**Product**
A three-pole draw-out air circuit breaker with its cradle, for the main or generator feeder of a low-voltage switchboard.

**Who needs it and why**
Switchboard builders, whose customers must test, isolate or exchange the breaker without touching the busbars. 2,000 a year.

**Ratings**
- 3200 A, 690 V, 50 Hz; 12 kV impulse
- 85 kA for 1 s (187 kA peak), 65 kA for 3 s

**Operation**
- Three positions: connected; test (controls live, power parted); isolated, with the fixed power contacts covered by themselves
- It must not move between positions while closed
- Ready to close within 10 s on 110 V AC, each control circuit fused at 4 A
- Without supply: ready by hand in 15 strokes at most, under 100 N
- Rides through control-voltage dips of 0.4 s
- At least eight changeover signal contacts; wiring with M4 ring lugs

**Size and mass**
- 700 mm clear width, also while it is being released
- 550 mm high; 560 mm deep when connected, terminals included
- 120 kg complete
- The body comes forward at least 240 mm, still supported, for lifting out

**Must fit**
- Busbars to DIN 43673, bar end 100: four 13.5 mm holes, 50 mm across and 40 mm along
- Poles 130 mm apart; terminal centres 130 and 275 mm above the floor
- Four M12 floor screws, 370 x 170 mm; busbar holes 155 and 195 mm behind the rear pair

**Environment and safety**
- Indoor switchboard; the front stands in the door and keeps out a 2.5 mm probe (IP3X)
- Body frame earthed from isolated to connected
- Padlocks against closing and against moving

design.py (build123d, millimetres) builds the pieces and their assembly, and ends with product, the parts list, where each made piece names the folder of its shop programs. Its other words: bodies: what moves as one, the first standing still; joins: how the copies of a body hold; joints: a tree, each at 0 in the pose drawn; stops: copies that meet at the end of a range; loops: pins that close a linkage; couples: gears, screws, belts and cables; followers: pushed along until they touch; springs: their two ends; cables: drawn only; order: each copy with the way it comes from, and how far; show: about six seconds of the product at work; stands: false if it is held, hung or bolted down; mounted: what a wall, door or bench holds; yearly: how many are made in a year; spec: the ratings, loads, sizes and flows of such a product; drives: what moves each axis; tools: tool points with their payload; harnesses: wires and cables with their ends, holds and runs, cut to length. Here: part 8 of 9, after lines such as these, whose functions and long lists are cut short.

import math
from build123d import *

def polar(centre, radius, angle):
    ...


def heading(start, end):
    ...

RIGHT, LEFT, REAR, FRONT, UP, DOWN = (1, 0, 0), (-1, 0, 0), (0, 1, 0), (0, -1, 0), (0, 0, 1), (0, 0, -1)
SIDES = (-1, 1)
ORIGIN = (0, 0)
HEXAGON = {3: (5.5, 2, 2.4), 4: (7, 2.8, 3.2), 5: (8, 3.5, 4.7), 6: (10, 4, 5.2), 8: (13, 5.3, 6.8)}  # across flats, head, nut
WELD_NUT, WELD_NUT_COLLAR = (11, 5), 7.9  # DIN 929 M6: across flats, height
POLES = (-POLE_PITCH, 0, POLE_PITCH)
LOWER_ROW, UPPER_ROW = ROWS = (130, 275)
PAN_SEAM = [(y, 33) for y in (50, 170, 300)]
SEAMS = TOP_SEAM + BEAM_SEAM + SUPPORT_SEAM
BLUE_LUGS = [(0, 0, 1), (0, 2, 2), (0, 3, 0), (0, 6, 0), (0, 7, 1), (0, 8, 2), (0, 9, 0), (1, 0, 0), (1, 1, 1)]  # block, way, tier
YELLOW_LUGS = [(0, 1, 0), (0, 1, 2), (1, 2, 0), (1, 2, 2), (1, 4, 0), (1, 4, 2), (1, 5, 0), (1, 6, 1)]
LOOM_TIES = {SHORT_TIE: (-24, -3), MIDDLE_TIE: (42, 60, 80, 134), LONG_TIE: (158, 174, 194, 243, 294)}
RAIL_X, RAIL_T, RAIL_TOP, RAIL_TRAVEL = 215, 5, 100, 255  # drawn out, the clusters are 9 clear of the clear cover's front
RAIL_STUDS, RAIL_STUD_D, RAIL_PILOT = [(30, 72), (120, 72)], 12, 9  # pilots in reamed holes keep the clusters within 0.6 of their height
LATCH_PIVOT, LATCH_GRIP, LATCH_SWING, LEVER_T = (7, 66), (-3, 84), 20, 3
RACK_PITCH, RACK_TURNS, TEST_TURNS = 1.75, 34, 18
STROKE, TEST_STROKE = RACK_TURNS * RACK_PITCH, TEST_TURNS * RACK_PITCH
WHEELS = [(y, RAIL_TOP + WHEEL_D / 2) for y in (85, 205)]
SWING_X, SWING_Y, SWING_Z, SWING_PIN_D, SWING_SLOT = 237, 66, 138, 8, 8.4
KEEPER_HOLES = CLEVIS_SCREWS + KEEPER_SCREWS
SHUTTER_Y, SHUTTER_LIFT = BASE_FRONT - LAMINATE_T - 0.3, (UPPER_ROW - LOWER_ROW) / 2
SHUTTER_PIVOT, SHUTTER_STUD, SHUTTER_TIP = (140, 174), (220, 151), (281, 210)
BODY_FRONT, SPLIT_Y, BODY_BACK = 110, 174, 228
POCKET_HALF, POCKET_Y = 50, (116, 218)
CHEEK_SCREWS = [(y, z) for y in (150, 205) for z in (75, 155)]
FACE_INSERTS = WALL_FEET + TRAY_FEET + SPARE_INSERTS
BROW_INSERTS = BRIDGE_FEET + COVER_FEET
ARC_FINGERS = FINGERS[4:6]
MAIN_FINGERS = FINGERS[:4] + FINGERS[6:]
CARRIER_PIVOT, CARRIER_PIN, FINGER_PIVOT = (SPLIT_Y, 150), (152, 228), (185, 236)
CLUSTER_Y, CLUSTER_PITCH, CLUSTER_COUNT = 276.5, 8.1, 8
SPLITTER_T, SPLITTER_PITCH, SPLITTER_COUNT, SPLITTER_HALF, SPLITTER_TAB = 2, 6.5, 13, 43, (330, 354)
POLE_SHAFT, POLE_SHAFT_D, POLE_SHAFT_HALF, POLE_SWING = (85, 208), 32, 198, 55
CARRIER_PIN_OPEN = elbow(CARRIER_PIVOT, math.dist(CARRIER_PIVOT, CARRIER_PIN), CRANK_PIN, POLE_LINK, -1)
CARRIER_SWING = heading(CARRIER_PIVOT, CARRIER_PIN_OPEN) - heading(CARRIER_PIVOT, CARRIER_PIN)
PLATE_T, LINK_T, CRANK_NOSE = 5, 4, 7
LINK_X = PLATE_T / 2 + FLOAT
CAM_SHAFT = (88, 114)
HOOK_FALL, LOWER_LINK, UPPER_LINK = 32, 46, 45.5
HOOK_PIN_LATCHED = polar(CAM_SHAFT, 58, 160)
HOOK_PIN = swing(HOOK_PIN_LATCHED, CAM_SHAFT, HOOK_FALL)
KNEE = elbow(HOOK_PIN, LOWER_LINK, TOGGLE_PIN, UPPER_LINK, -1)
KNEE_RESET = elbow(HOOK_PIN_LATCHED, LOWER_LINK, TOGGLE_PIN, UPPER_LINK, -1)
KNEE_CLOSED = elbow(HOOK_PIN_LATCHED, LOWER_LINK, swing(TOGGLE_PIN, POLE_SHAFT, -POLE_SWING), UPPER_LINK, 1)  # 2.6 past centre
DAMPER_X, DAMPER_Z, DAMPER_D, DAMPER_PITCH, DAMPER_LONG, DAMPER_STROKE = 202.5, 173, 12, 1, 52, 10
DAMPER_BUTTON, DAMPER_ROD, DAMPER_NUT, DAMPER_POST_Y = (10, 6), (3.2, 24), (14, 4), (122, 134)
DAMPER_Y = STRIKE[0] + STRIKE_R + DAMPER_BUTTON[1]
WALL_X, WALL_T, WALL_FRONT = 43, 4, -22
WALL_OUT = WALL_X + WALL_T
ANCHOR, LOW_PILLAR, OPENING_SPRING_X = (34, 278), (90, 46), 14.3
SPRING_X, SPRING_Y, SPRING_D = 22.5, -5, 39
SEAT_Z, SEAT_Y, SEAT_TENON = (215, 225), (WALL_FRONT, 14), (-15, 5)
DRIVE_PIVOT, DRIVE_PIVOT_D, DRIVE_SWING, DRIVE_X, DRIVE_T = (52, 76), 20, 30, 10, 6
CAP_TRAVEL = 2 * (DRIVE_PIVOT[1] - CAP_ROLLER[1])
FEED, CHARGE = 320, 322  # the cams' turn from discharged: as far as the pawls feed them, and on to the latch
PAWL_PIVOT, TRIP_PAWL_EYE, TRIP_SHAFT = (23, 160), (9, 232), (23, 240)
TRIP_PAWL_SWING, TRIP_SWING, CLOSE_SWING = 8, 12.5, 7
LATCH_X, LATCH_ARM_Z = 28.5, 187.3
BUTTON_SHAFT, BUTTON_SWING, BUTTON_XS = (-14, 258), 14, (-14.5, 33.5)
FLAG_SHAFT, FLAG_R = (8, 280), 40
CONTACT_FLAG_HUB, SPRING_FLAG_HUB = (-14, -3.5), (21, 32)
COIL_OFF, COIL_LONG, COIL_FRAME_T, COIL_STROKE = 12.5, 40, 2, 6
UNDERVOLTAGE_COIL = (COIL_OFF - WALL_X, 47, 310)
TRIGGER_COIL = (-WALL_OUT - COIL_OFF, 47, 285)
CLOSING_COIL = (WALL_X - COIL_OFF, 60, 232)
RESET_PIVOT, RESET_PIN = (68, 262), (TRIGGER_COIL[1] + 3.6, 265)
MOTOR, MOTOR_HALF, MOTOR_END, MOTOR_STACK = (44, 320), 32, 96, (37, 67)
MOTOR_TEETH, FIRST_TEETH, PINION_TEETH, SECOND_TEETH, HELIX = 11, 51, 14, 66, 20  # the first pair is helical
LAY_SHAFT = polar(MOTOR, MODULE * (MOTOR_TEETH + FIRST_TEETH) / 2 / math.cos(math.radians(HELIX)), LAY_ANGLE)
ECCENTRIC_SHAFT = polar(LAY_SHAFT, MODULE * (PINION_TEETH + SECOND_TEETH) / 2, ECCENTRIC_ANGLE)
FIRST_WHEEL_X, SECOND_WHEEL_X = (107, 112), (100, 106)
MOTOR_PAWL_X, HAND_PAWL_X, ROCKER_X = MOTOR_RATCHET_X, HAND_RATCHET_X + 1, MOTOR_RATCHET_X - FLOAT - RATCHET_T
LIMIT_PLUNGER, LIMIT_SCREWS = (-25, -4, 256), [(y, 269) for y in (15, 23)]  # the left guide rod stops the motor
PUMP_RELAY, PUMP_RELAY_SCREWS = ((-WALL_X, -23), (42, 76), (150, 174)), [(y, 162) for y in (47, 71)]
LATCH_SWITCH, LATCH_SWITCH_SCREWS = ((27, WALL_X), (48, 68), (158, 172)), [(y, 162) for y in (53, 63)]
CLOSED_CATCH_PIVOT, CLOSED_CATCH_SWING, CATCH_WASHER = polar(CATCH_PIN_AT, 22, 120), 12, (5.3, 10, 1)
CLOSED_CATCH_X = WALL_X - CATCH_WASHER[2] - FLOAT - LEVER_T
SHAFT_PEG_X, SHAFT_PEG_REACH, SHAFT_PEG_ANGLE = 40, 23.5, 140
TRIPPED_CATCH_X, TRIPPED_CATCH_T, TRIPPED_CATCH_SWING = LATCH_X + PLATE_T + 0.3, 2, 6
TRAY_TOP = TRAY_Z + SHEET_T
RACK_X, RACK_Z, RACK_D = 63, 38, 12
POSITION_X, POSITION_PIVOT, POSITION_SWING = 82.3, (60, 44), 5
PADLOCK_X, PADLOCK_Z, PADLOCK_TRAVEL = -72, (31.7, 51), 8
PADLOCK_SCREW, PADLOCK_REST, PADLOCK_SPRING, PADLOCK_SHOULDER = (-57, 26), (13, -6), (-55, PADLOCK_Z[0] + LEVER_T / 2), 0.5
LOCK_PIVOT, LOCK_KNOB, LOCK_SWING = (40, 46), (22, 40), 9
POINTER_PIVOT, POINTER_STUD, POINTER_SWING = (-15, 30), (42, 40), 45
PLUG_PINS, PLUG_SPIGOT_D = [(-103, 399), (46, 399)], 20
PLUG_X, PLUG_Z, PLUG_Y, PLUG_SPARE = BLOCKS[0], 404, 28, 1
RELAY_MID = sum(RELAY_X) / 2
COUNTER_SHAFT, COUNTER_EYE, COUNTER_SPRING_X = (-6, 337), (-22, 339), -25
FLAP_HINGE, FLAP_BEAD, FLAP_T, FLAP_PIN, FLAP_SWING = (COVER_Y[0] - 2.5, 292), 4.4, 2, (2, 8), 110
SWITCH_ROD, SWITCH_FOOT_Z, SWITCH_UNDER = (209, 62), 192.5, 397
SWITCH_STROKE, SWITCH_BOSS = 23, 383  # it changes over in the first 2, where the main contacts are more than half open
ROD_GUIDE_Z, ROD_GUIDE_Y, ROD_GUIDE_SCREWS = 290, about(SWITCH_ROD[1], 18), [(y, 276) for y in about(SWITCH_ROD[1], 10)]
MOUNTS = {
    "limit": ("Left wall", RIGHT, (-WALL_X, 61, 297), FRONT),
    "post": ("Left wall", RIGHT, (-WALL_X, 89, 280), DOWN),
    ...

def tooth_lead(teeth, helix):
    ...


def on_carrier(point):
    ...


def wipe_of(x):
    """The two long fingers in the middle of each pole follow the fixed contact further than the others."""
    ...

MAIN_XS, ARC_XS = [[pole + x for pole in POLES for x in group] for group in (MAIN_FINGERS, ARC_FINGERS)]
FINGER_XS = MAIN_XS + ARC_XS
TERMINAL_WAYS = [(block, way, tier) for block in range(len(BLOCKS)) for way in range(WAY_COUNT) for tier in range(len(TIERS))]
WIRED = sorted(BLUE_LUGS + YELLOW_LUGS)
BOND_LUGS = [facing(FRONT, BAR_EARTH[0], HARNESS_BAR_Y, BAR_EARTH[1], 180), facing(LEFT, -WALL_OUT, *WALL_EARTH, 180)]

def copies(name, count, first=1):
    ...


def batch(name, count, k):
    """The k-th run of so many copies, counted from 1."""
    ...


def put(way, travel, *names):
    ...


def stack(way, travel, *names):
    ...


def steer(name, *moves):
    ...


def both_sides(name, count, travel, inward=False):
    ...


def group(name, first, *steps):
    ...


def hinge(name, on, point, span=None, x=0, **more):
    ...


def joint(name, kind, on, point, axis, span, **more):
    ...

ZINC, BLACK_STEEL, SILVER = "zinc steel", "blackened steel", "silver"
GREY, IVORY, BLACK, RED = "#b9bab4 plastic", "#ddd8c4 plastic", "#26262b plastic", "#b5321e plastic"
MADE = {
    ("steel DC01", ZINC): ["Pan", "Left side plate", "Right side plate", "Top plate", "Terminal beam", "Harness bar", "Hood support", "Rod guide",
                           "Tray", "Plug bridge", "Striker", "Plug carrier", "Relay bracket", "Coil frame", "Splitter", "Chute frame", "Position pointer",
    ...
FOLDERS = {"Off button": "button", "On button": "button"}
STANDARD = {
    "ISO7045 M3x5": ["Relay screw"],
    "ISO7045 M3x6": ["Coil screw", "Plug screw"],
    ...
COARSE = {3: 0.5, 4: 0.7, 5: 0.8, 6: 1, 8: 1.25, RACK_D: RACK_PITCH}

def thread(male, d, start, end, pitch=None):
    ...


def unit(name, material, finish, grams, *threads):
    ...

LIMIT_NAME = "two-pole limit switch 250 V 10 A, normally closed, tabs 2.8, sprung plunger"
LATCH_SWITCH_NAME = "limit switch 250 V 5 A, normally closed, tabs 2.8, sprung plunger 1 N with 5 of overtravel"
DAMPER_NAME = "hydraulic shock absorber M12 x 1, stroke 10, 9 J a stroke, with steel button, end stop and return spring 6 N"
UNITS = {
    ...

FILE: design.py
    "Control socket": unit("self-aligning socket, 30 ways, 250 V 10 A, push-in contacts for ferrules to 0.75 mm2", "PA6", "#1b5fb5 plastic", 70),
    "Control plug": unit("self-aligning plug, 30 ways, 250 V 10 A, push-in contacts for ferrules to 0.75 mm2", "PA6", "#1b7fd0 plastic", 50),
    "Display": unit("graphic LCD module 3.3 V 0.1 W, 42 x 47, with an 8-way flat tail", "glass", "#8d8f8a plastic", 22),
    "Blue lug": unit("insulated ring lug M4, 2.5 mm2", "copper", "#28549c plastic", 1),
    "Yellow lug": unit("insulated ring lug M4, 4 to 6 mm2", "copper", "#d9b730 plastic", 1),
    "Earth lug": unit("insulated ring lug M4, 2.5 mm2", "copper", "#28549c plastic", 1),
    "Earth nut": unit("hexagon weld nut DIN 929 M6", "steel", ZINC, 3, thread(False, 6, (0, 0, -0.4), (0, 0, WELD_NUT[1]))),
    "Box earth nut": unit("earthing nut M4, toothed to bite through paint", "steel", ZINC, 1, thread(False, 4, (0, 0, 0), (0, 0, HEXAGON[4][2]))),
    "Short cable tie": unit("cable tie 3.6 x 80", "PA6", IVORY, 0.4),
    "Cable tie": unit("cable tie 3.6 x 100", "PA6", IVORY, 0.5),
    "Long cable tie": unit("cable tie 3.6 x 140", "PA6", IVORY, 0.7),
    "Wire marker": unit("flag of PVC tape 19 wide", "PVC", "#9c5a48 plastic", 0.2),
    "Panel clip": unit("nylon push-in panel clip 4.8", "PA6", "white plastic", 2),
    "Blanking plug": unit("nylon blanking plug 6", "PA6", "#c8201e plastic", 0.4),
    "Barrier spacer": unit("nylon spacer 4.3 x 8 x 10", "PA6", BLACK, 0.5),
    "Bolt sleeve": unit("glass-epoxy insulating sleeve M6, 6.2 x 7.4 x 36", "epoxy", "#a9b070 plastic", 1),
    "Chute peg": unit("glass-epoxy dowel 3 x 16", "epoxy", BLACK, 0.2),
    "Gear spacer": unit("steel spacer 5.3 x 10 x 14", "steel", ZINC, 6),
    "Keeper spacer": unit("steel spacer 6.4 x 15 x 6", "steel", ZINC, 7),
    "Padlock spacer": unit("steel spacer 5.3 x 10 x 6", "steel", ZINC, 3),
    "Latch spacer": unit("steel spacer 8.1 x 14 x 9", "steel", ZINC, 7),
    "Spring sleeve": unit("steel spacer 8.1 x 11 x 7.5", "steel", ZINC, 2.5),
    "Rocker spacer": unit("steel spacer 16.2 x 20 x 7", "steel", ZINC, 5),
    "Charging plate spacer": unit("steel spacer 5.3 x 10 x 12", "steel", ZINC, 6),
    "Charging plate bush": unit("bronze bush 16 x 18 x 4", "bronze", "bronze", 2),
    "Limit switch": unit(LIMIT_NAME, "PBT", BLACK, 14, *[thread(False, 3, (-WALL_X, *point), (6 - WALL_X, *point)) for point in LIMIT_SCREWS]),
    "Limit plunger": unit(LIMIT_NAME, "PBT", RED, 0.2),
    "Latch switch": unit(LATCH_SWITCH_NAME, "PBT", BLACK, 7, *[thread(False, 3, (WALL_X, *point), (WALL_X - 6, *point)) for point in LATCH_SWITCH_SCREWS]),
    "Latch plunger": unit(LATCH_SWITCH_NAME, "PBT", RED, 0.2),

    "Anti-pump relay": unit("potted one-shot relay 110 V AC 5 A, tabs 2.8: one pulse of 0.1 s each time that it is energised", "epoxy", BLACK, 30,
                            *[thread(False, 3, (-WALL_X, *point), (6 - WALL_X, *point)) for point in PUMP_RELAY_SCREWS]),
    "Ratchet washer": unit("large washer ISO 7093 M6", "steel", ZINC, 3),
    "Large washer": unit("large washer ISO 7093 M8", "steel", ZINC, 6),
    "Finger pin": unit("hardened dowel pin ISO 8734 8 x 95", "steel", "steel", 37),
    "Trip pin": unit("slotted spring pin ISO 8752 3 x 32", "spring steel", BLACK_STEEL, 1),
    "Catch keeper": unit("slotted spring pin ISO 8752 3 x 16", "spring steel", BLACK_STEEL, 0.5),
    "Rod pin": unit("slotted spring pin ISO 8752 2 x 20", "spring steel", BLACK_STEEL, 0.3),
    "Racking pin": unit("slotted spring pin ISO 8752 4 x 18", "spring steel", BLACK_STEEL, 1),
    "Trip shaft bearing": unit("drawn cup needle bearing HK 0808", "steel", "steel", 3),
    "Eccentric circlip": {**unit("circlip DIN 471 25 x 1.2", "spring steel", BLACK_STEEL, 2), "flexible": True},
    "Cam roller bearing": unit("full-complement drawn cup needle bearing HN 1210", "steel", "steel", 5),
    "Stop roller bearing": unit("drawn cup needle bearing HK 0509", "steel", "steel", 3),
    "Cam bush": unit("flanged bronze bush 20 x 26 x 8", "bronze", "bronze", 20),
    "Cluster bush": unit("flanged bronze bush 6 x 8 x 4", "bronze", "bronze", 2),
    "Eccentric bush": unit("flanged bronze bush 10 x 12 x 4", "bronze", "bronze", 3),
    "Hook bush": unit("bronze bush 24 x 26 x 5", "bronze", "bronze", 3),
    "Rocker bush": unit("bronze bush 16 x 18 x 6", "bronze", "bronze", 3),
    "Wheel bush": unit("sintered bronze bush 8 x 10 x 3", "bronze", "bronze", 0.6),
    "Pinion bush": unit("sintered bronze bush 6 x 8 x 3", "bronze", "bronze", 0.5),
    "Transformer": unit("potted short-circuit-proof transformer 110 V / 36 V 3.2 VA, with lugs and flying leads", "epoxy", BLACK, 150),
    "Cable bushing": unit("split nylon strain-relief bushing for a hole of 16, grips 5", "PA6", BLACK, 2),
    "Tie mount": unit("nylon four-way cable tie mount, screw M3", "PA6", IVORY, 0.3),
    "Slot liner": {**unit("nylon edge strip for sheet 2.5, 255 long", "PA6", BLACK, 2), "flexible": True},
    "Window liner": {**unit("nylon edge strip for sheet 2, 171 long", "PA6", BLACK, 1), "flexible": True},
    "Sleeve tie": unit("cable tie 3.6 x 80", "PA6", IVORY, 0.4),
    "Swing bolt": unit("eye bolt DIN 444 M8 x 60, class 8.8", "steel", ZINC, 32, thread(True, 8, (0, -32, 0), (0, -60, 0))),
    # It holds the plunger with 58 N against the spring's 38; 310 of the winding's 660 ampere-turns let it go
    "Trigger magnet": unit("neodymium ring magnet 12 x 3.2 x 1.5, N35SH, magnetised along its axis", "steel", "nickel", 1.2),
    "Latch tip": unit("vinyl grip cap for flat bar 6 x 3", "PVC", "#c8201e plastic", 1),
    "Damper": unit(DAMPER_NAME, "steel", BLACK_STEEL, 34, thread(True, DAMPER_D, (0, 0, 0), (0, 0, DAMPER_LONG), DAMPER_PITCH)),
    "Damper plunger": unit(DAMPER_NAME, "steel", BLACK_STEEL, 5),
    "Damper nut": unit("damper's lock nut M12 x 1, 14 across flats", "steel", BLACK_STEEL, 2, thread(False, DAMPER_D, (0, 0, 0), (0, 0, DAMPER_NUT[1]), DAMPER_PITCH)),
}
WORDS = {"Cluster leaf": {"flexible": True}, **{name: {"set": True} for name in ("Pivot rivet", "Plug pin", "Leaf pin", "Cluster pin")}}
PIECES = {
    **{name: {"folder": FOLDERS.get(name, name.lower().replace(" ", "_")), "material": material, "finish": finish, **WORDS.get(name, {})}
       for (material, finish), names in MADE.items() for name in names},
    **{name: {"bought": size, **({"finish": ZINC} if size.startswith(("ISO4762", "ISO7380")) else {})} for size, names in STANDARD.items() for name in names},
    "Chute corner screw": {"bought": "TAPPING 4.2x25", "finish": BLACK_STEEL},
    **UNITS,
}

HANDS = (("left", 1, -1), ("right", 2, 1))
THREE, SIX = range(1, 4), range(1, 7)
FINGER_COPIES = copies("Contact finger", 3 * len(MAIN_FINGERS)) + copies("Arcing finger", 3 * len(ARC_FINGERS))
LOOM_TIE_COPIES = [tie for name, xs in zip(("Short cable tie", "Cable tie", "Long cable tie"), LOOM_TIES.values()) for tie in copies(name, len(xs))]
BOND_COPIES = copies("Yellow lug", len(BOND_LUGS), len(YELLOW_LUGS) + 1)
WINDINGS = ["Undervoltage winding-1", "Winding-1"]
FACE_INSERT_COPIES = copies("Face insert", len(FACE_INSERTS + BROW_INSERTS))


def fingers_of(pole):
    return [k for k, x in enumerate(FINGER_XS, 1) if abs(x - POLES[pole - 1]) < POCKET_HALF]


def clips(pin):
    """The two clips of the crank pins (1 to 3), the link pin (4) and the long pins (5, 6)."""
    return batch("Link clip", 2, pin)


def spring_of(k):
    arcing = k - len(MAIN_XS)
    return f"Arcing spring-{arcing}" if arcing > 0 else f"Contact spring-{k}"


def tips_of(k):
    arcing = k - len(MAIN_XS)
    return [f"Moving contact-{k}", *([f"Arcing contact-{arcing}"] if arcing > 0 else [])]


def fixed_arcing_tips(pole):
    return batch("Arcing contact", len(ARC_FINGERS), len(POLES) + pole)


def met_by(k, pole):
    """What a finger's main tip and its arcing tip touch."""
    side = FINGER_XS[k - 1] > POLES[pole - 1]
    return [batch("Fixed contact", 2, pole)[side], fixed_arcing_tips(pole)[side]]


def chute_plates(pole):
    return [*batch("Splitter", SPLITTER_COUNT, pole), f"Front runner-{pole}", *batch("Chute baffle", 2, pole)]


def mount_copy(name):
    return f"Tie mount-{list(MOUNTS).index(name) + 1}"


def fit_mounts(piece):
    """Screws a piece's tie mounts on; those on the housing take tapping screws."""
    names = [name for name in MOUNTS if MOUNTS[name][0] == piece]
    screws = dict(zip(MOUNTS, copies("Relay screw", len(MOUNTS) - len(POLES), 9) + copies("Board screw", len(POLES), 11)))
    face = MOUNTS[names[0]][1]
    return [put(face, 8, *map(mount_copy, names)), put(face, 12, *map(screws.get, names))]


def coil_group(k, way, spring, rod):
    """way."""
    return group(f"coil {k}", f"Bobbin-{k}", {"put": [WINDINGS[k - 1]], "in_place": "wound"}, put((0, 0, -way), 15, f"Core-{k}"),
                 put(LEFT if k == 1 else RIGHT, 25, f"Coil frame-{k}"), *stack((0, 0, way), 40, spring, f"Plunger-{k}"), put(DOWN, 55, rod),
                 put(LEFT, 6, f"Rod clip-{k}"))


POLE_GROUPS = [
    *[group(f"finger {k}", name, put(REAR, 10, *tips_of(k))) for k, name in enumerate(FINGER_COPIES, 1)],
    *[group(f"pole {p}", f"Contact carrier-{p}",
            put((0, *polar(ORIGIN, 1, CARRIER_SWING)), 30, *map(spring_of, fingers_of(p))),
            *stack((0, *polar(ORIGIN, 1, CARRIER_SWING)), 30, *[f"@finger {k}" for k in fingers_of(p)]),
            put(RIGHT, 100, f"Finger pin-{p}"), put(FRONT, 25, f"Pole link-{p}"), put(RIGHT, 30, f"Carrier pin-{p}")) for p in THREE],
    *[group(f"fixed contact {p}", f"Conductor-{p + 3}", put(FRONT, 10, *batch("Fixed contact", 2, p)), put(UP, 10, f"Arc runner-{p}"),
            *stack(FRONT, 10, *fixed_arcing_tips(p))) for p in THREE],
    *[step for p in THREE for step in (
        group(f"measuring coil {p}", f"Sensor former-{p}", {"put": [f"Measuring winding-{p}"], "in_place": "wound"}),
        group(f"supply coil {p}", f"Sensor core-{p}", {"put": [f"Supply winding-{p}"], "in_place": "wound"}),
        group(f"sensor {p}", f"Sensor case-{p}", *stack(FRONT, 15, f"@measuring coil {p}", f"@supply coil {p}"),
              {"put": [f"Sensor potting-{p}"], "in_place": "poured"}))],
    *[group(f"cluster {k}", f"Cluster plate-{2 * k - 1}", put(RIGHT, 10, *batch("Cluster pin", 2, k), *batch("Leaf pin", 4, k)),
            *[put(RIGHT, 70, *batch("Cluster finger", 2 * CLUSTER_COUNT, k)[n::CLUSTER_COUNT]) for n in range(CLUSTER_COUNT)],
            put(RIGHT, 70, *batch("Cluster leaf", 2, k)), put(RIGHT, 10, f"Cluster plate-{2 * k}")) for k in SIX],
    *[group(f"chute {p}", f"Chute wall-{2 * p - 1}", put(RIGHT, 10, *chute_plates(p)), put(RIGHT, 10, f"Chute wall-{2 * p}"),
            put(UP, 25, f"Chute cap-{p}"), put(LEFT, 18, *batch("Chute peg", 2, 2 * p - 1)), put(RIGHT, 18, *batch("Chute peg", 2, 2 * p))) for p in THREE],
    *[group(f"{hand} cheek", f"{hand.title()} cheek-1", put((s, 0, 0), 10, *batch("Wheel stud", 2, k), f"Shutter stud-{k}"),
            *stack((s, 0, 0), 40, f"Cheek bar-{k}", f"Damper post-{k}"),
            put((s, 0, 0), 15, *batch("Wheel", 2, k)), put(FRONT, 12, *batch("Wheel clip", 2, k))) for hand, k, s in HANDS],
]
MECHANISM_GROUPS = [
    *[group(f"bearing {k}", f"Bearing back-{k}", put(FRONT, 10, *batch("Bearing plate", 2, k))) for k in (1, 2)],
    group("pole shaft", "Pole shaft-1", *both_sides("Centre crank", 1, 200), put(LEFT, 155, "Pole crank-5"), *both_sides("Pole crank", 2, 80)),
    group("saddled shaft", "@pole shaft", put(FRONT, 45, "Shaft saddle-2"), *both_sides("End dowel", 2, 10),
          put((0, *polar(ORIGIN, 1, SHAFT_PEG_ANGLE)), 12, "Shaft peg-1")),
    group("hook", "Hook-1", put(RIGHT, 10, "Hook bush-1")),
    *[group(f"cam roller {k}", f"Cam roller-{k}", put((s, 0, 0), 12, f"Cam roller bearing-{k}")) for hand, k, s in HANDS],
    group("stop roller", "Stop roller-1", *stack(RIGHT, 18, "Stop roller bearing-1", "Stop pin-1")),
    group("reset lever", "Reset lever-1", put(LEFT, 10, "Reset pin-1")),
    group("gear plate", "Gear plate-1", put(RIGHT, 10, "Pinion bush-2", "Wheel bush-1")),
    group("drive lever", "Cap roller pin-1", put(RIGHT, 30, "Cap roller-1"), put(LEFT, 10, "Drive lever-1"), put(RIGHT, 25, "Cam roller pin-1"),
          put(RIGHT, 25, "Drive lever-2"), put(LEFT, 18, "@cam roller 1"), put(RIGHT, 18, "@cam roller 2"), put(FRONT, 14, *copies("Roller clip", 2)),
          put(FRONT, 120, "@hook"), put(REAR, 40, *copies("Hook spacer", 2)), put(RIGHT, 80, "Cam shaft-1"), *both_sides("Cam", 1, 70),
          put(RIGHT, 10, "@stop roller"), *both_sides("Cam sleeve", 1, 65),
          put(FRONT, 40, "@toggle"), put(RIGHT, 20, "Link pin-1"), put(FRONT, 10, *clips(4))),
    # The pack is squeezed in a press and caged by a service pin in each rod; the pins are drawn after the first stroke of the handle
    group("spring pack", "Spring cap-1", put(UP, 10, *copies("Guide rod", 2)), put(UP, 150, *copies("Spring guide", 2)),
          put(UP, 150, *copies("Closing spring", 2)), put(UP, 42, *copies("Spring spigot", 2)), put(UP, 15, "Spring seat-1")),
    group("latches", "Pawl pivot-1", *stack(RIGHT, 55, "Trip pawl-1", "Pawl sleeve-1")),
    group("trip shaft", "Trip shaft-1", put(REAR, 30, *copies("Trip pin", 2), "Catch keeper-1")),
    group("closing latch", "Closing latch-1", put(RIGHT, 18, "Latch pin-3")),
    group("tripped catch", "Tripped catch-1", put(RIGHT, 8, "Lift pin-1")),
    group("buttons", "Button shaft-1", put(LEFT, 40, "Off button-1"), put(RIGHT, 20, "On button-1"), put(UP, 8, *copies("Hub clip", 4))),
    group("flags", "Flag shaft-1", put(LEFT, 45, "Contact flag-1"), put(RIGHT, 42, "Flag spring-1"), put(RIGHT, 28, "Spring flag-1"),
          put(UP, 8, *copies("Hub clip", 6, 5))),
    coil_group(1, -1, "Plunger spring-1", "Undervoltage rod-1"),
    coil_group(2, 1, "Closing coil spring-1", "Closing rod-1"),
    group("trigger", "Trigger bobbin-1", {"put": ["Trigger winding-1"], "in_place": "wound"}, *stack(UP, 22, "Trigger core-1", "Trigger magnet-1"),
          put(RIGHT, 25, "Trigger frame-1"), *stack(DOWN, 55, "Trigger spring-1", "Trigger plunger-1", "Trigger rod-1", "Rod collar-1"), put(UP, 8, "Trigger nut-1")),
    group("right wall", "Right wall-1", *fit_mounts("Right wall"), put(RIGHT, 10, "Handle stud-1", "Handle stop-1", *copies("Wall post", 2), *copies("Interlock pillar", 2)),
          put(RIGHT, 10, "Eccentric bush-1", "Trip shaft bearing-2"), put(LEFT, 10, "Cam bush-2"), *stack(LEFT, 15, "Catch washer-1", "Closed catch-1", "Pivot screw-9"),
          put(RIGHT, 10, *copies("Gear pillar", 3)), put(LEFT, 12, *batch("Pillar screw", 3, 3)),
          put(LEFT, 10, "Latch switch-1", "Latch plunger-1"), put(RIGHT, 10, *batch("Limit screw", 2, 2))),
    {"group": "motor", "steps": [{"put": ["Motor frame-1", "Motor stator-1", *copies("Motor coil", 2), "Motor brush plate-1", "Motor rotor-1",
                                          "Motor commutator-1", *copies("Motor brush", 2), *copies("Motor tape", 2), "Motor strap-1", "Motor suppressor-1", "Motor sleeve-1"]},
                                 put(RIGHT, 20, "Motor plate-1"), put(RIGHT, 12, *copies("Motor screw", 2), "Pinion bush-1")]},
    group("rocker", "Rocker-1", put(RIGHT, 10, "Rocker bush-1", "Motor rod-1", "Motor pawl-1"), put(RIGHT, 15, *copies("Rocker pin", 2))),
    group("eccentric", "Eccentric shaft-1", *stack(RIGHT, 50, "Eccentric-1", "@rocker", "Eccentric circlip-1")),
    group("charging plate", "Charging plate-1", put(RIGHT, 10, "Charging plate bush-1")),
    group("hand rocker", "Hand rocker-1", put(LEFT, 10, "Hand link-1", "Hand pawl-1"), put(LEFT, 15, *copies("Rocker pin", 2, 3)), put(RIGHT, 10, "Hand pawl spring-1")),
    group("handle", "Handle pin-1", *stack(RIGHT, 15, "@hand rocker", "Link washer-3", "Handle lever-1", "Handle grip-1"),
          put(LEFT, 18, *copies("Grip screw", 2))),
    group("left wall", "Left wall-1", *fit_mounts("Left wall"), put(RIGHT, 10, "Cam bush-1", "Trip shaft bearing-1", *copies("Wall pillar", 3)), put(LEFT, 12, *batch("Pillar screw", 3, 1)),
          put(LEFT, 10, "@reset lever"), put(LEFT, 15, "Pivot screw-7"), put(LEFT, 10, "@trigger"), put(RIGHT, 8, *batch("Coil screw", 2, 2)),
          put(RIGHT, 10, "@coil 1"), put(LEFT, 8, *batch("Coil screw", 2, 1)),
          put(RIGHT, 10, "Limit switch-1", "Limit plunger-1"), put(RIGHT, 10, "Anti-pump relay-1"),
          put(LEFT, 10, *copies("Limit screw", 2), *batch("Limit screw", 2, 3))),
    group("mechanism", "@drive lever", put(DOWN, 30, *copies("Drive sleeve", 2)), put(RIGHT, 95, "Drive pivot-1"),
          put(FRONT, 60, "@latches"), put(FRONT, 60, "@spring pack"), put(UP, 20, "@trip shaft"), *stack(RIGHT, 25, "@closing latch", "Latch spacer-1"),
          put(RIGHT, 40, "@tripped catch"), put(REAR, 20, "Trip pin-5"),
          put(FRONT, 70, "Trip pawl spring-1"), put(FRONT, 40, "@buttons"), steer("@flags", (0, 5.5, 7.5), (0, 100, 0)),
          *both_sides("Button spring", 1, 60), put(LEFT, 45, "Trip shaft spring-1"),
          put(LEFT, 95, "@left wall"), put(REAR, 12, "Trip pin-3"),
          put(RIGHT, 50, "@right wall"), put(RIGHT, 12, *batch("Pillar screw", 3, 2)), put(UP, 110, "@coil 2"), put(RIGHT, 8, *batch("Coil screw", 2, 3)),
          put(RIGHT, 10, *copies("Charging plate spacer", 2)), put(RIGHT, 42, "@charging plate"), put(RIGHT, 22, *copies("Charging plate screw", 2)),
          put(FRONT, 25, "Trip pin-4"), put(RIGHT, 40, "Interlock slide-1"), put(RIGHT, 40, *copies("Pivot screw", 2, 5)),
          *stack(RIGHT, 40, "Rocker spacer-1", "@eccentric", "Motor ratchet-1", "Hand ratchet-1", "Holding pawl-1"),
          put(FRONT, 12, "Holding pawl clip-1"), *stack(RIGHT, 22, "@motor", "Second wheel-1", "Pinion shaft-1"),
          {**put(RIGHT, 12, "First wheel-1"), "lead": round(tooth_lead(FIRST_TEETH, -HELIX)), "at": (0, *LAY_SHAFT)}, put(RIGHT, 10, *copies("Gear spacer", 3)),
          put(RIGHT, 10, "@gear plate"), put(RIGHT, 32, *copies("Gear plate screw", 3)), put(RIGHT, 20, "@handle"), put(DOWN, 14, "Handle clip-1"),
          *stack(RIGHT, 14, "Ratchet washer-1", "Ratchet screw-1"),
          put(RIGHT, 15, "Handle spring-1", "Pawl spring-1", "Motor pawl spring-1"), put(REAR, 20, "Reset spring-1"),
          put(LEFT, 6, "Latch spring-1"),
          put(FRONT, 25, "Spring shield-1"), *both_sides("Shield screw", 2, 7),
          put(REAR, 70, "@saddled shaft"), put(FRONT, 12, *copies("Link washer", 2)), steer("Crank pin-3", (-27.5, 0, 0), (0, 0, -3), (0, 75, 0)), put(FRONT, 10, *clips(3)),
          put(LEFT, 22, "@bearing 1"), put(RIGHT, 22, "@bearing 2")),
]
TOGGLE_GROUP = group("toggle", "Long pin-2", put(RIGHT, 25, "Upper link-1"), *both_sides("Lower link", 1, 20), *both_sides("Knee roller", 1, 15),
                     put(FRONT, 10, *clips(6)))
FRONT_GROUPS = [
    group("cover", "Front cover-1", put(REAR, 12, *copies("Cover screw", 4)), put(UP, 10, *copies("Cover clip", 4)),
          put(FRONT, 15, "Button flap-1"), *both_sides("Flap pin", 1, 10)),
    group("pointer", "Position pointer-1", put(UP, 10, "Position dial-1")),
    group("padlock slide", "Padlock slide-1", put(FRONT, 20, "Padlock spring-1")),
    group("tray", "Tray-1", *fit_mounts("Tray"), steer("Racking head-1", (0, 10, 0), (0, 0, 40)),
          put(UP, 10, "Thrust block-1", "Tray pin-1", "Tray pin-2", *copies("Floor stud", 2, 2)), put(UP, 32, *copies("Thrust screw", 2)),
          put(DOWN, 8, *copies("Thrust nut", 2)), put(UP, 30, "Position lever-1"), put(LEFT, 9, "Pivot rivet-3"),
          steer("@pointer", (0, 5, 0), (0, 0, 40)), put(UP, 30, "Pivot rivet-2", "Padlock spacer-1"),
          steer("@padlock slide", (0, 38, 0), (0, 0, 40)), put(UP, 30, "Pivot screw-8", "Pointer spring-1"),
          put(UP, 30, "Racking collar-1"), put(REAR, 45, "Racking screw-1"), put(LEFT, 20, *copies("Racking pin", 2)),
          *stack(UP, 30, "Lock spring-1", "Lock lever-1"), put(REAR, 9, "Pivot rivet-1"), put(FRONT, 14, "Lock knob-1"),
          put(FRONT, 25, "Racking panel-1"), put(FRONT, 12, *copies("Panel screw", 2))),
    group("plug", "Plug carrier-1", put(REAR, 10, "Control plug-1"), put(REAR, 8, *copies("Plug screw", 2))),
    group("harness bar", "Harness bar-1", *stack(FRONT, 8, BOND_COPIES[0], "Earth lug screw-3")),
    group("bridge", "Plug bridge-1", put(REAR, 10, *copies("Plug pin", 2)), put(REAR, 60, *copies("Plug spring", 2)), put(REAR, 60, "@plug"),
          put(UP, 10, *copies("Plug clip", 2)), put(RIGHT, 10, "Striker-1"), put(RIGHT, 7, *batch("Plate screw", 2, 2)),
          put(DOWN, 30, "@harness bar"), put(LEFT, 7, *batch("Plate screw", 2, 3)), put(RIGHT, 7, *batch("Plate screw", 2, 4))),
    group("relay bracket", "Relay bracket-1", put(REAR, 6, "Window liner-1"), *fit_mounts("Relay bracket")),
    group("trip unit", "Relay case-1", put(REAR, 50, "Display-1", "Keypad-1"), put(REAR, 35, "Trip board-1"), put(REAR, 40, *copies("Board screw", 4, 7)),
          put(REAR, 10, "@relay bracket"),
          put(FRONT, 45, "Relay clamp-1"), put(FRONT, 45, *copies("Relay screw", 4), "Relay clamp screw-1"),
          put(FRONT, 12, "Light pipe-1"), put(FRONT, 10, "Counter-1", "Counter wheels-1", "Counter arm-1"), put(FRONT, 45, *batch("Relay screw", 2, 4)),
          put(FRONT, 80, *copies("Transformer screw", 2)), put(REAR, 35, *copies("Transformer spacer", 2)),
          put(REAR, 35, *[f"Supply transformer {part}-1" for part in ("core", "coil", "tags")]), put(REAR, 12, *copies("Transformer nut", 2)),
          put(REAR, 10, *copies("Trunk clip", 2)), put(REAR, 8, *batch("Relay screw", 2, 3))),
]
BREAKER_STEPS = [
    *POLE_GROUPS, TOGGLE_GROUP, *MECHANISM_GROUPS, *FRONT_GROUPS,
    group("breaker", "Rear housing-1", put(FRONT, 100, *copies("Conductor", 3)), *stack(FRONT, 100, *[f"@fixed contact {p}" for p in THREE]),
          put(REAR, 45, *copies("Conductor washer", 12)), *fit_mounts("Rear housing"),
          put(REAR, 22, *copies("Conductor screw", 12)), *stack(FRONT, 30, *[f"@pole {p}" for p in THREE]),
          put(FRONT, 20, *copies("Bolt sleeve", 8)), put(FRONT, 100, "Front housing-1"),
          put(FRONT, 10, *batch("Housing washer", 6, 1)), put(FRONT, 132, *copies("Housing bolt", 6)), put(REAR, 12, *batch("Housing washer", 6, 2)),
          put(REAR, 12, *copies("Housing nut", 6)), put(FRONT, 10, *FACE_INSERT_COPIES), *both_sides("Side insert", 4, 10),
          *stack(REAR, 40, *[f"@sensor {p}" for p in THREE]), put(REAR, 27, *copies("Sensor screw", 6)),
          *[step for k in (2, 5, 1, 3, 4, 6) for step in (put(REAR, 25, f"@cluster {k}"), *stack(LEFT, 15, f"Cluster bush-{2 * k - 1}", f"Cluster screw-{2 * k - 1}"),
                                                         *stack(RIGHT, 15, f"Cluster bush-{2 * k}", f"Cluster screw-{2 * k}"))],
          *stack(UP, 75, *[f"@chute {p}" for p in THREE]), put(UP, 10, *copies("Chute frame", 3)), put(UP, 27, *copies("Chute screw", 6), *copies("Chute corner screw", 12)),
          put(FRONT, 40, "@mechanism"), put(FRONT, 142, "Wall screw-1", "Wall screw-4", *copies("Bearing screw", 4)),
          put(REAR, 20, *copies("Housing washer", 4, 13)), put(REAR, 20, *copies("Housing nut", 4, 7)),
          steer("Wall screw-2", (0, -22, 0), (0, 0, 140)), steer("Wall screw-3", (0, -14, 0), (0, 0, -60)),
          put(LEFT, 160, "Earth blade-1"), put(LEFT, 160, *copies("Blade screw", 2)),
          put(RIGHT, 22, *copies("Crank pin", 2)), put(LEFT, 70, "Long pin-1"), *both_sides("Spring sleeve", 1, 14), put(FRONT, 10, *clips(1), *clips(2), *clips(5)),
          steer("Shaft saddle-1", (-25, 0, 0), (0, -150, 0)), put(REAR, 20, *copies("Large washer", 4, 5)), put(REAR, 132, *copies("Saddle bolt", 4)),
          steer("Opening spring-2", (0, 9, 12), (-2 * OPENING_SPRING_X, 0, 0), (0, -120, 90)), steer("Opening spring-1", (0, 9, 12), (0, -120, 90)),
          put(LEFT, 165, "Stay-1"), *[steer(f"@{hand} cheek", (0, -11, 0), (s * 40, 0, 0)) for hand, k, s in HANDS], *both_sides("Cheek screw", 4, 14),
          put(DOWN, 40, "Rejection key-1"), put(RIGHT, 8, *copies("Rejection key screw", 2)),
          *both_sides("End lever", 1, 10), *both_sides("End lever screw", 2, 12), put(RIGHT, 10, "Switch pin-1"),
          *[put(REAR, 60, f"Damper-{k}", f"Damper plunger-{k}") for hand, k, s in HANDS], put(REAR, 32, *copies("Damper nut", 2)),
          put(DOWN, 40, "@tray"), put(FRONT, 12, *copies("Face screw", 2)), put(UP, 10, *copies("Blade foot screw", 2)),
          put(FRONT, 40, "Release plate-1"), {"put": copies("Sleeve tie", 2), "in_place": "tied"},
          put(FRONT, 60, "@trip unit"), put(LEFT, 90, *copies("Relay bracket screw", 2), *batch("Coil screw", 2, 4)),
          put(FRONT, 15, "Counter spring-1"),
          put(UP, 70, "@bridge"), put(FRONT, 12, *batch("Face screw", 2, 2)), *stack(LEFT, 170, BOND_COPIES[1], "Earth lug screw-4"), put(FRONT, 150, "@cover"),
          put(RIGHT, 90, "Well floor-1"), put(FRONT, 15, *copies("Well screw", 2))),
]
CRADLE_STEPS = [
    group("top plate", "Top plate-1", put(DOWN, 10, *copies("Earth nut", 2)), *[put(UP, 10, *batch("Earth washer", 2, k)) for k in (1, 2)],
          put(UP, 16, *copies("Earth bolt", 2)), put(DOWN, 10, *copies("Window edging", 3), *copies("Barrier spacer", 3)), put(DOWN, 35, "Top barrier-1"),
          put(DOWN, 18, *copies("Barrier screw", 3))),
    group("delay box", "Delay box-1", *stack(FRONT, 8, "Earth lug-1", "Earth lug screw-1"), put(REAR, 6, "Box earth nut-1")),
    group("hood", "Arc barrier-1", *stack(UP, 10, "Hood-1", "Left hood end-1", "Right hood end-1"), put(DOWN, 10, *copies("Hood support", 2)),
          put(DOWN, 18, *copies("Hood screw", 6)), put(UP, 20, "Delay board-1", "Transformer-1"), put(UP, 30, *copies("Board screw", 6)),
          put(UP, 60, "@delay box"), put(UP, 18, *copies("Delay box screw", 2)), put(FRONT, 8, "Cable bushing-1")),
    # A block gets its terminals and their wires while its underside is open; the wires go down through the beam's slot
    *[group(f"block {k}", f"Terminal block-{k}", put(UP, 25, *batch("Control terminal", len(TERMINAL_WAYS) // 2, k))) for k in (1, 2)],
    group("beam", "Terminal beam-1", put(UP, 6, *copies("Slot liner", 2)), *fit_mounts("Terminal beam"),
          *stack(UP, 10, "@block 1", "@block 2"), put(DOWN, 18, *copies("Block screw", 4)),
          put(DOWN, 25, "Control socket-1"), put(DOWN, 8, *copies("Socket screw", 2)),
          put(DOWN, 25, "Auxiliary switch-1", "Switch plunger-1"), put(DOWN, 25, *copies("Switch screw", 2)), *stack(DOWN, 8, "Earth lug-2", "Earth lug screw-2")),
    *[group(f"{hand} rail", f"Rail-{k}", *stack((s, 0, 0), 15, f"Rail latch-{k}", f"Pivot screw-{k}"), put(DOWN, 12, f"Latch tip-{k}"),
            put((s, 0, 0), 10, f"Latch pin-{k}")) for hand, k, s in HANDS],
    *[group(f"{hand} clevis", f"Clevis-{k}", put(FRONT, 20, f"Swing bolt-{k}"), put(UP, 26, f"Clevis pin-{k}")) for hand, k, s in HANDS],
    group("racking nut", "Racking nut-1", put(RIGHT, 12, "Position pin-1")),
    group("switch rod", "Rod guide-1", put(DOWN, 80, "Switch rod-1"), put(RIGHT, 22, "Rod pin-1")),
    {"put": ["Pan-1"]},
    put(UP, 10, "Floor stud-1", "Floor barrier-1", "Rejection plate-1"), put(UP, 40, "@racking nut"), put(UP, 45, *copies("Floor screw", 4)),
    put(DOWN, 13, *copies("Racking nut screw", 2), *copies("Plate screw", 2)),
    put(FRONT, 10, *copies("Terminal base", 3)), put(REAR, 65, *copies("Terminal", 6)), put(FRONT, 60, *copies("Base washer", 24)),
    put(FRONT, 340, *copies("Terminal bolt", 12)),
    put(UP, 35, "@top plate"), put(FRONT, 150, *copies("Base bolt", 12)), put(REAR, 12, *copies("Base nut", 12)),
    put(UP, 450, "Earth spring-1"), put(UP, 450, *copies("Earth spring screw", 2)), put(DOWN, 13, *copies("Earth spring nut", 2)),
    put(LEFT, 70, "Left side plate-1"), put(RIGHT, 70, "Right side plate-1"), steer("@hood", (0, -30, 0), (0, 0, 90)), put(UP, 80, "@beam"),
    *both_sides("Pan screw", len(PAN_SEAM), 14), *both_sides("Pan nut", len(PAN_SEAM), 10, inward=True),
    *both_sides("Seam screw", len(SEAMS), 10), put(UP, 25, "Cross bar-1"), *both_sides("Cross bar screw", 1, 12),
    put(REAR, 12, "Rear barrier-1"), put(REAR, 10, *copies("Panel clip", 4)), put(LEFT, 8, *copies("Blanking plug", 2)),
    *both_sides("Shutter lever", 1, 10, inward=True), put(RIGHT, 15, "Pivot screw-3"), put(LEFT, 15, "Pivot screw-4"), *both_sides("Pivot nut", 1, 8),
    steer("Shutter-1", (0, 0, 2), (0, -20, 0)), put(FRONT, 10, *copies("Shutter guide", 4)), put(FRONT, 18, *copies("Shutter screw", 4)),
    steer("@switch rod", (0, 0, -10), (-40, 0, 0)), put(RIGHT, 10, *copies("Seam screw", 2, 2 * len(SEAMS) + 1)),
    put(FRONT, 22, "Rod pin-2"), put(LEFT, 15, "Rod spring-1"),
    *both_sides("Rail spacer", 2, 10, inward=True), put(UP, 25, "@left rail"), put(UP, 25, "@right rail"),
    *both_sides("Rail stud", 2, 80, inward=True), *both_sides("Large washer", 2, 14), *both_sides("Rail nut", 2, 12),
    *both_sides("Keeper spacer", len(KEEPER_HOLES), 10, inward=True), *both_sides("Wheel keeper", 1, 10, inward=True),
    *both_sides("Keeper screw", 3, 16), *[put((s, 0, 0), 20, f"@{hand} clevis") for hand, k, s in HANDS], *both_sides("Clevis screw", 3, 32),
    # The breaker rolls from a lifter onto the rails and in under the keepers; the wheel stops go on behind it
    put(FRONT, 320, "@breaker"), put(FRONT, 30, *copies("Wheel stop", 2)), *both_sides("Wheel stop screw", 2, 12, inward=True),
    put(FRONT, 24, *copies("Thumb nut", 2)),
    put(UP, 15, *copies("Blue lug", len(BLUE_LUGS)), *copies("Yellow lug", len(YELLOW_LUGS))), put(UP, 8, *copies("Control screw", len(TERMINAL_WAYS))),
    {"put": [*LOOM_TIE_COPIES, *copies("Wire marker", len(WIRED))], "in_place": "tied"},
    put(UP, 20, *copies("Cover rest", 2)), *both_sides("Cover rest screw", 2, 12),
    put(FRONT, 20, "Clear cover-1"), put(FRONT, 10, *copies("Clear cover screw", 2)),
]

MOVING = {
    "rails": [*copies("Rail", 2), *copies("Pivot screw", 2), *copies("Wheel stop", 2), *copies("Wheel stop screw", 4)],
    **{f"{hand} latch": [f"Rail latch-{k}", f"Latch tip-{k}", f"Latch pin-{k}"] for hand, k, s in HANDS},
    **{f"{hand} swing bolt": [f"Swing bolt-{k}"] for hand, k, s in HANDS},
    **{f"{hand} thumb nut": [f"Thumb nut-{k}"] for hand, k, s in HANDS},
    **{f"{hand} shutter lever": [f"Shutter lever-{k}"] for hand, k, s in HANDS},
    **{f"{hand} damper": [f"Damper plunger-{k}"] for hand, k, s in HANDS},
    "shutter": ["Shutter-1"],
    "switch rod": ["Switch rod-1", "Switch plunger-1", *copies("Rod pin", 2)],
    **{f"wheel {k}": [f"Wheel-{k}"] for k in range(1, 5)},
    "racking screw": ["Racking screw-1", "Racking head-1", "Racking collar-1", *copies("Racking pin", 2)],
    "lock lever": ["Lock lever-1", "Lock knob-1"],
    "position lever": ["Position lever-1"],
    "padlock slide": ["Padlock slide-1"],
    "button flap": ["Button flap-1"],
    "pointer": ["Position pointer-1", "Position dial-1"],
    "plug": ["Plug carrier-1", "Control plug-1", *copies("Plug screw", 2)],
    "pole shaft": ["Pole shaft-1", *copies("Pole crank", 5), *copies("Centre crank", 2), *copies("End lever", 2), *copies("End lever screw", 4), "Switch pin-1",
                   *copies("End dowel", 4), "Shaft peg-1",
                   *copies("Crank pin", 3), *copies("Link washer", 2), "Long pin-1", *copies("Spring sleeve", 2), *clips(1), *clips(2), *clips(3), *clips(5)],
    "hook": ["Hook-1", "Hook bush-1"],
    "twin link": ["Lower link-2"],
    "toggle": ["Lower link-1", "Link pin-1", "Long pin-2", *copies("Knee roller", 2), *clips(4), *clips(6)],
    "upper link": ["Upper link-1"],
    **{f"carrier {p}": [f"Contact carrier-{p}", f"Finger pin-{p}", f"Carrier pin-{p}"] for p in THREE},
    **{f"pole link {p}": [f"Pole link-{p}"] for p in THREE},
    **{f"finger {k}": [name, *tips_of(k)] for k, name in enumerate(FINGER_COPIES, 1)},
    "cams": ["Cam shaft-1", *copies("Cam", 2), "Stop pin-1", *copies("Cam sleeve", 2), *copies("Hook spacer", 2), "Motor ratchet-1", "Hand ratchet-1",
             "Ratchet washer-1", "Ratchet screw-1", "Rocker spacer-1", "Stop roller-1", "Stop roller bearing-1"],
    "drive lever": [*copies("Drive lever", 2), "Cap roller pin-1", "Cap roller-1", "Cam roller pin-1", *copies("Cam roller", 2), *copies("Roller clip", 2),
                    *copies("Cam roller bearing", 2)],
    "spring cap": ["Spring cap-1", *copies("Guide rod", 2), *copies("Spring guide", 2)],
    "closing latch": ["Closing latch-1", "Latch pin-3"],
    "closed catch": ["Closed catch-1"],
    "tripped catch": ["Tripped catch-1", "Lift pin-1"],
    "trip pawl": ["Trip pawl-1"],
    "trip shaft": ["Trip shaft-1", *copies("Trip pin", 5), "Catch keeper-1"],
    "off button": ["Off button-1"],
    "on button": ["On button-1"],
    "contact flag": ["Contact flag-1"],
    "spring flag": ["Spring flag-1"],
    "counter": ["Counter arm-1"],
    "undervoltage": ["Plunger-1", "Undervoltage rod-1", "Rod clip-1"],
    "trigger": ["Trigger plunger-1", "Trigger rod-1", "Rod collar-1", "Trigger nut-1"],
    "reset lever": ["Reset lever-1", "Reset pin-1"],
    "closing coil": ["Plunger-2", "Closing rod-1", "Rod clip-2"],
    "motor": ["Motor rotor-1", "Motor commutator-1"],
    "lay shaft": ["Pinion shaft-1", "First wheel-1"],
    "eccentric": ["Eccentric shaft-1", "Eccentric-1", "Eccentric circlip-1", "Second wheel-1"],
    "motor rod": ["Motor rod-1"],
    "rocker": ["Rocker-1", "Rocker bush-1", *copies("Rocker pin", 2)],
    "motor pawl": ["Motor pawl-1"],
    "limit switch": ["Limit plunger-1"],
    "latch switch": ["Latch plunger-1"],
    "interlock": ["Interlock slide-1"],
    "handle": ["Handle lever-1", "Handle grip-1", *copies("Grip screw", 2), "Handle pin-1", "Link washer-3"],
    "hand link": ["Hand link-1"],
    "hand rocker": ["Hand rocker-1", *copies("Rocker pin", 2, 3)],
    "hand pawl": ["Hand pawl-1"],
    "holding pawl": ["Holding pawl-1"],
}
JOINS = [
    *[[f"Panel clip-{k}", "Top plate-1", "snap"] for k in range(1, 5)],
    *[[f"Control terminal-{k}", f"Terminal block-{way[0] + 1}", "snap"] for k, way in enumerate(TERMINAL_WAYS, 1)],
    *[join for hand, k, s in HANDS for join in (
        [f"Latch tip-{k}", f"Rail latch-{k}", "press"], [f"Clevis pin-{k}", f"Clevis-{k}", "press"], [f"Cam bush-{k}", f"{hand.title()} wall-1", "press"],
        [f"Latch pin-{k}", f"Rail latch-{k}", "press"], [f"Blanking plug-{k}", "Left side plate-1", "press"], [f"Cam roller bearing-{k}", f"Cam roller-{k}", "press"],
        [f"Guide rod-{k}", "Spring cap-1", "press"], ["Cap roller pin-1", f"Drive lever-{k}", "press"], ["Cam roller pin-1", f"Drive lever-{k}", "press"],
        *[[stud, f"{hand.title()} cheek-1", "weld"] for stud in (*batch("Wheel stud", 2, k), f"Shutter stud-{k}", f"Cheek bar-{k}")],
        *[[name, f"Cheek bar-{k}", "weld"] for name in (*batch("Wheel stud", 2, k), f"Damper post-{k}")],
        *[[plate, f"Bearing back-{k}", "weld"] for plate in batch("Bearing plate", 2, k)])],
    *[[name, "Front housing-1", "press"] for name in FACE_INSERT_COPIES],
    *[[f"Side insert-{k}", "Front housing-1" if y < SPLIT_Y else "Rear housing-1", "press"] for k, (y, _) in enumerate(2 * CHEEK_SCREWS, 1)],
    *[[tip, name, "solder"] for k, name in enumerate(FINGER_COPIES, 1) for tip in tips_of(k)],
    *[[name, f"Conductor-{p + 3}", "solder"] for p in THREE for name in (*batch("Fixed contact", 2, p), f"Arc runner-{p}")],
    *[[tip, f"Arc runner-{p}", "solder"] for p in THREE for tip in fixed_arcing_tips(p)],
    *[[f"{name}-{p}", f"Contact carrier-{p}", "press"] for p in THREE for name in ("Finger pin", "Carrier pin")],
    *[[pin, plate, "stake"] for k in SIX for pin in batch("Cluster pin", 2, k) + batch("Leaf pin", 4, k) for plate in batch("Cluster plate", 2, k)],
    *[[name, wall, "press"] for p in THREE for wall in batch("Chute wall", 2, p) for name in chute_plates(p)],
    *[[peg, f"Chute cap-{p}", "glue"] for p in THREE for peg in batch("Chute peg", 4, p)],
    *[[crank, "Pole shaft-1", "weld"] for crank in (*copies("Pole crank", 5), *copies("Centre crank", 2))],
    *[[stud, "Right wall-1", "weld"] for stud in ("Handle stud-1", "Handle stop-1", *copies("Wall post", 2), *copies("Interlock pillar", 2))],
    *[[stud, sheet, "weld"] for stud, sheet in zip(copies("Floor stud", 3), ("Pan-1", "Tray-1", "Tray-1"))],
    *[[nut, "Top plate-1", "weld"] for nut in copies("Earth nut", 2)],
    *[[rivet, "Tray-1", "stake"] for rivet in copies("Pivot rivet", 3)],
    *[[pin, "Trip shaft-1", "press"] for pin in (*copies("Trip pin", 5), "Catch keeper-1")],
    *[[pin, "Pole shaft-1", "press"] for pin in (*copies("End dowel", 4), "Shaft peg-1")],
    *[[name, f"Bobbin-{k}", "glue"] for k, name in enumerate(WINDINGS, 1)],

    ["Trigger winding-1", "Trigger bobbin-1", "glue"],
    *[[f"{first}-{p}", f"{second}-{p}", "glue"] for p in THREE for first, second in (
        ("Measuring winding", "Sensor former"), ("Supply winding", "Sensor core"),
        ("Sensor potting", "Measuring winding"), ("Sensor potting", "Supply winding"), ("Sensor potting", "Sensor case"))],
    *[[*two, "press"] for two in (
        ("Switch pin-1", "End lever-2"), ("Stop pin-1", "Cam-2"), ("Eccentric bush-1", "Right wall-1"), ("Handle pin-1", "Handle lever-1"),
        ("Rocker pin-3", "Hand rocker-1"), ("Rocker pin-4", "Hand rocker-1"), ("Charging plate bush-1", "Charging plate-1"), ("Stop roller bearing-1", "Stop roller-1"),
        ("Pinion shaft-1", "First wheel-1"), ("Eccentric shaft-1", "Second wheel-1"), ("Eccentric shaft-1", "Eccentric-1"),
        ("Core-1", "Bobbin-1"), ("Core-2", "Bobbin-2"), ("Trigger core-1", "Trigger bobbin-1"),
        ("Rocker pin-1", "Rocker-1"), ("Rocker pin-2", "Rocker-1"), ("Rocker bush-1", "Rocker-1"), ("Hook bush-1", "Hook-1"),
        ("Pinion bush-1", "Motor plate-1"), ("Pinion bush-2", "Gear plate-1"), ("Wheel bush-1", "Gear plate-1"),
        ("Tray pin-1", "Tray-1"), ("Tray pin-2", "Tray-1"), ("Position pin-1", "Racking nut-1"), ("Reset pin-1", "Reset lever-1"),
        ("Latch pin-3", "Closing latch-1"), ("Lift pin-1", "Tripped catch-1"), ("Trip shaft bearing-1", "Left wall-1"), ("Trip shaft bearing-2", "Right wall-1"),
        ("Rod pin-1", "Switch rod-1"), ("Rod pin-2", "Switch rod-1"), ("Rod pin-2", "Switch plunger-1"),
        ("Racking pin-1", "Racking head-1"), ("Racking pin-1", "Racking screw-1"), ("Racking pin-2", "Racking collar-1"), ("Racking pin-2", "Racking screw-1"),
        ("Flap pin-1", "Front cover-1"), ("Flap pin-2", "Front cover-1"),
        ("Cable bushing-1", "Delay box-1"))],
    # Plungers and collar are set to a gauge on their rods, and held by retaining compound
    *[[f"{name} rod-1", f"Plunger-{k}", "glue"] for k, name in enumerate(("Undervoltage", "Closing"), 1)],
    *[["Trigger rod-1", name, "glue"] for name in ("Trigger plunger-1", "Rod collar-1")],
    *[[pin, "Plug bridge-1", "stake"] for pin in copies("Plug pin", 2)],
    *[[tie, "Motor sleeve-1", "tie"] for tie in copies("Sleeve tie", 2)],
    ["Position dial-1", "Position pointer-1", "glue"],
    ["Display-1", "Relay case-1", "glue"],
    ["Keypad-1", "Relay case-1", "press"],
    ["Light pipe-1", "Relay case-1", "press"],
]

RACK_TURN = 360 * RACK_TURNS
SWUNG_OUT = {**{f"{hand} thumb nut": 1080 for hand, k, s in HANDS}, **{f"{hand} swing bolt": 90 * s for hand, k, s in HANDS}}
ISOLATED = {**SWUNG_OUT, "lock lever": LOCK_SWING, "racking screw": RACK_TURN}
CHARGED = {"cams": -CHARGE, "hook": -HOOK_FALL}
READY = {**CHARGED, "trip pawl": TRIP_PAWL_SWING, "undervoltage": COIL_STROKE}
TOGGLE_RESET, TOGGLE_CLOSED = [round(heading(HOOK_PIN_LATCHED, knee) - heading(HOOK_PIN, KNEE) + HOOK_FALL, 2) for knee in (KNEE_RESET, KNEE_CLOSED)]
JOINTS = [
    joint("rails", "slide", "cradle", (0, *RAIL_STUDS[0]), FRONT, (0, RAIL_TRAVEL), after={**ISOLATED, "left latch": LATCH_SWING, "right latch": LATCH_SWING}),
    joint("breaker", "slide", "rails", (0, *WHEELS[0]), FRONT, (0, STROKE)),
    joint("racking screw", "hinge", "breaker", (RACK_X, 8, RACK_Z), FRONT, (0, RACK_TURN), after={**SWUNG_OUT, "lock lever": LOCK_SWING}),
    joint("lock lever", "hinge", "breaker", (LOCK_PIVOT[0], -15, LOCK_PIVOT[1]), FRONT, (0, LOCK_SWING)),
    hinge("position lever", "breaker", POSITION_PIVOT, (-POSITION_SWING - 1, 0), POSITION_X + LEVER_T / 2),
    joint("padlock slide", "slide", "breaker", (*PADLOCK_SCREW, PADLOCK_SPRING[1]), FRONT, (0, PADLOCK_TRAVEL)),
    hinge("button flap", "breaker", FLAP_HINGE, (-FLAP_SWING, 0), sum(BUTTON_XS) / 2, holds_by="hand"),
    joint("pointer", "hinge", "breaker", (*POINTER_PIVOT, TRAY_TOP + 1), UP, (0, POINTER_SWING)),
    joint("plug", "slide", "breaker", (PLUG_X, PLUG_Y, PLUG_PINS[0][1]), REAR, (-PLUG_SPARE, TEST_STROKE)),
    *[hinge(f"wheel {k}", "breaker", point, x=s * RAIL_X) for k, (s, point) in enumerate([(s, point) for s in SIDES for point in WHEELS], 1)],
    *[item for hand, k, s in HANDS for item in (
        hinge(f"{hand} latch", "rails", LATCH_PIVOT, (0, LATCH_SWING), s * 222),
        hinge(f"{hand} shutter lever", "cradle", SHUTTER_PIVOT, (-30, 0), s * 225),
        joint(f"{hand} damper", "slide", "breaker", (s * DAMPER_X, DAMPER_Y, DAMPER_Z), FRONT, (0, DAMPER_STROKE)),
        joint(f"{hand} swing bolt", "hinge", "cradle", (s * SWING_X, SWING_Y, SWING_Z), UP, sorted((0, 135 * s)), after={f"{hand} thumb nut": 1080}),
        joint(f"{hand} thumb nut", "screw", f"{hand} swing bolt", (s * SWING_X, 15, SWING_Z), FRONT, (0, 17 * 360), pitch=COARSE[8], comes_out=True))],
    joint("shutter", "slide", "cradle", (0, SHUTTER_Y, UPPER_ROW), DOWN, (0, SHUTTER_LIFT)),
    joint("switch rod", "slide", "cradle", (*SWITCH_ROD, ROD_GUIDE_Z), UP, (0, SWITCH_STROKE)),
    hinge("cams", "breaker", CAM_SHAFT,
          after={"hook": -HOOK_FALL, "toggle": TOGGLE_CLOSED, "trip pawl": TRIP_PAWL_SWING, "undervoltage": COIL_STROKE, "on button": BUTTON_SWING}),
    hinge("drive lever", "breaker", DRIVE_PIVOT, (-DRIVE_SWING - 0.5, 0)),
    joint("spring cap", "slide", "breaker", (0, SPRING_Y, SEAT_Z[0]), UP, (0, CAP_TRAVEL + 0.5)),
    hinge("hook", "breaker", CAM_SHAFT, (-HOOK_FALL, 0), after={"cams": -CHARGE, "pole shaft": 0}),
    hinge("pole shaft", "breaker", POLE_SHAFT, (-POLE_SWING, 0), after=CHARGED),
    hinge("toggle", "hook", HOOK_PIN, (TOGGLE_RESET, TOGGLE_CLOSED), after=CHARGED),
    hinge("twin link", "toggle", HOOK_PIN, x=LINK_X + LINK_T / 2),
    hinge("upper link", "toggle", KNEE),
    *[hinge(f"carrier {p}", "breaker", CARRIER_PIVOT, x=POLES[p - 1]) for p in THREE],
    *[hinge(f"pole link {p}", f"carrier {p}", CARRIER_PIN_OPEN, x=POLES[p - 1]) for p in THREE],
    *[hinge(f"finger {k}", f"carrier {p}", on_carrier(FINGER_PIVOT), (0, wipe_of(FINGER_XS[k - 1]) + 0.5), FINGER_XS[k - 1]) for p in THREE for k in fingers_of(p)],
    hinge("trip pawl", "breaker", PAWL_PIVOT, (0, TRIP_PAWL_SWING), after=CHARGED),
    hinge("trip shaft", "breaker", TRIP_SHAFT, (0, TRIP_SWING)),
    hinge("closing latch", "breaker", PAWL_PIVOT, (-CLOSE_SWING - 0.5, 0), LATCH_X + 2.5),
    hinge("closed catch", "breaker", CLOSED_CATCH_PIVOT, (-CLOSED_CATCH_SWING, 1), CLOSED_CATCH_X + LEVER_T / 2),
    hinge("tripped catch", "trip shaft", TRIP_SHAFT, (TRIPPED_CATCH_SWING - TRIP_SWING, TRIPPED_CATCH_SWING), TRIPPED_CATCH_X + TRIPPED_CATCH_T / 2),
    hinge("off button", "breaker", BUTTON_SHAFT, (0, BUTTON_SWING), BUTTON_XS[0]),
    hinge("on button", "breaker", BUTTON_SHAFT, (0, BUTTON_SWING), BUTTON_XS[1], after={**READY, "pole shaft": 0}),
    hinge("contact flag", "breaker", FLAG_SHAFT, (0, 28), sum(CONTACT_FLAG_HUB) / 2),
    hinge("spring flag", "breaker", FLAG_SHAFT, (-25, 0), sum(SPRING_FLAG_HUB) / 2),
    hinge("counter", "breaker", COUNTER_SHAFT, (0, 40), RELAY_MID + 10),
    joint("undervoltage", "slide", "breaker", UNDERVOLTAGE_COIL, UP, (0, COIL_STROKE), after={**CHARGED, "trip pawl": TRIP_PAWL_SWING}),
    joint("trigger", "slide", "breaker", TRIGGER_COIL, DOWN, (0, COIL_STROKE), after={**CHARGED, "toggle": TOGGLE_CLOSED}),
    hinge("reset lever", "breaker", RESET_PIVOT, (0, 40), -WALL_OUT - LEVER_T / 2),
    joint("closing coil", "slide", "breaker", CLOSING_COIL, DOWN, (0, COIL_STROKE), after={**READY, "pole shaft": 0}),
    hinge("eccentric", "breaker", ECCENTRIC_SHAFT, x=MOTOR_PAWL_X),
    hinge("lay shaft", "breaker", LAY_SHAFT, x=FIRST_WHEEL_X[0]),
    hinge("motor", "breaker", MOTOR, x=MOTOR_STACK[1]),
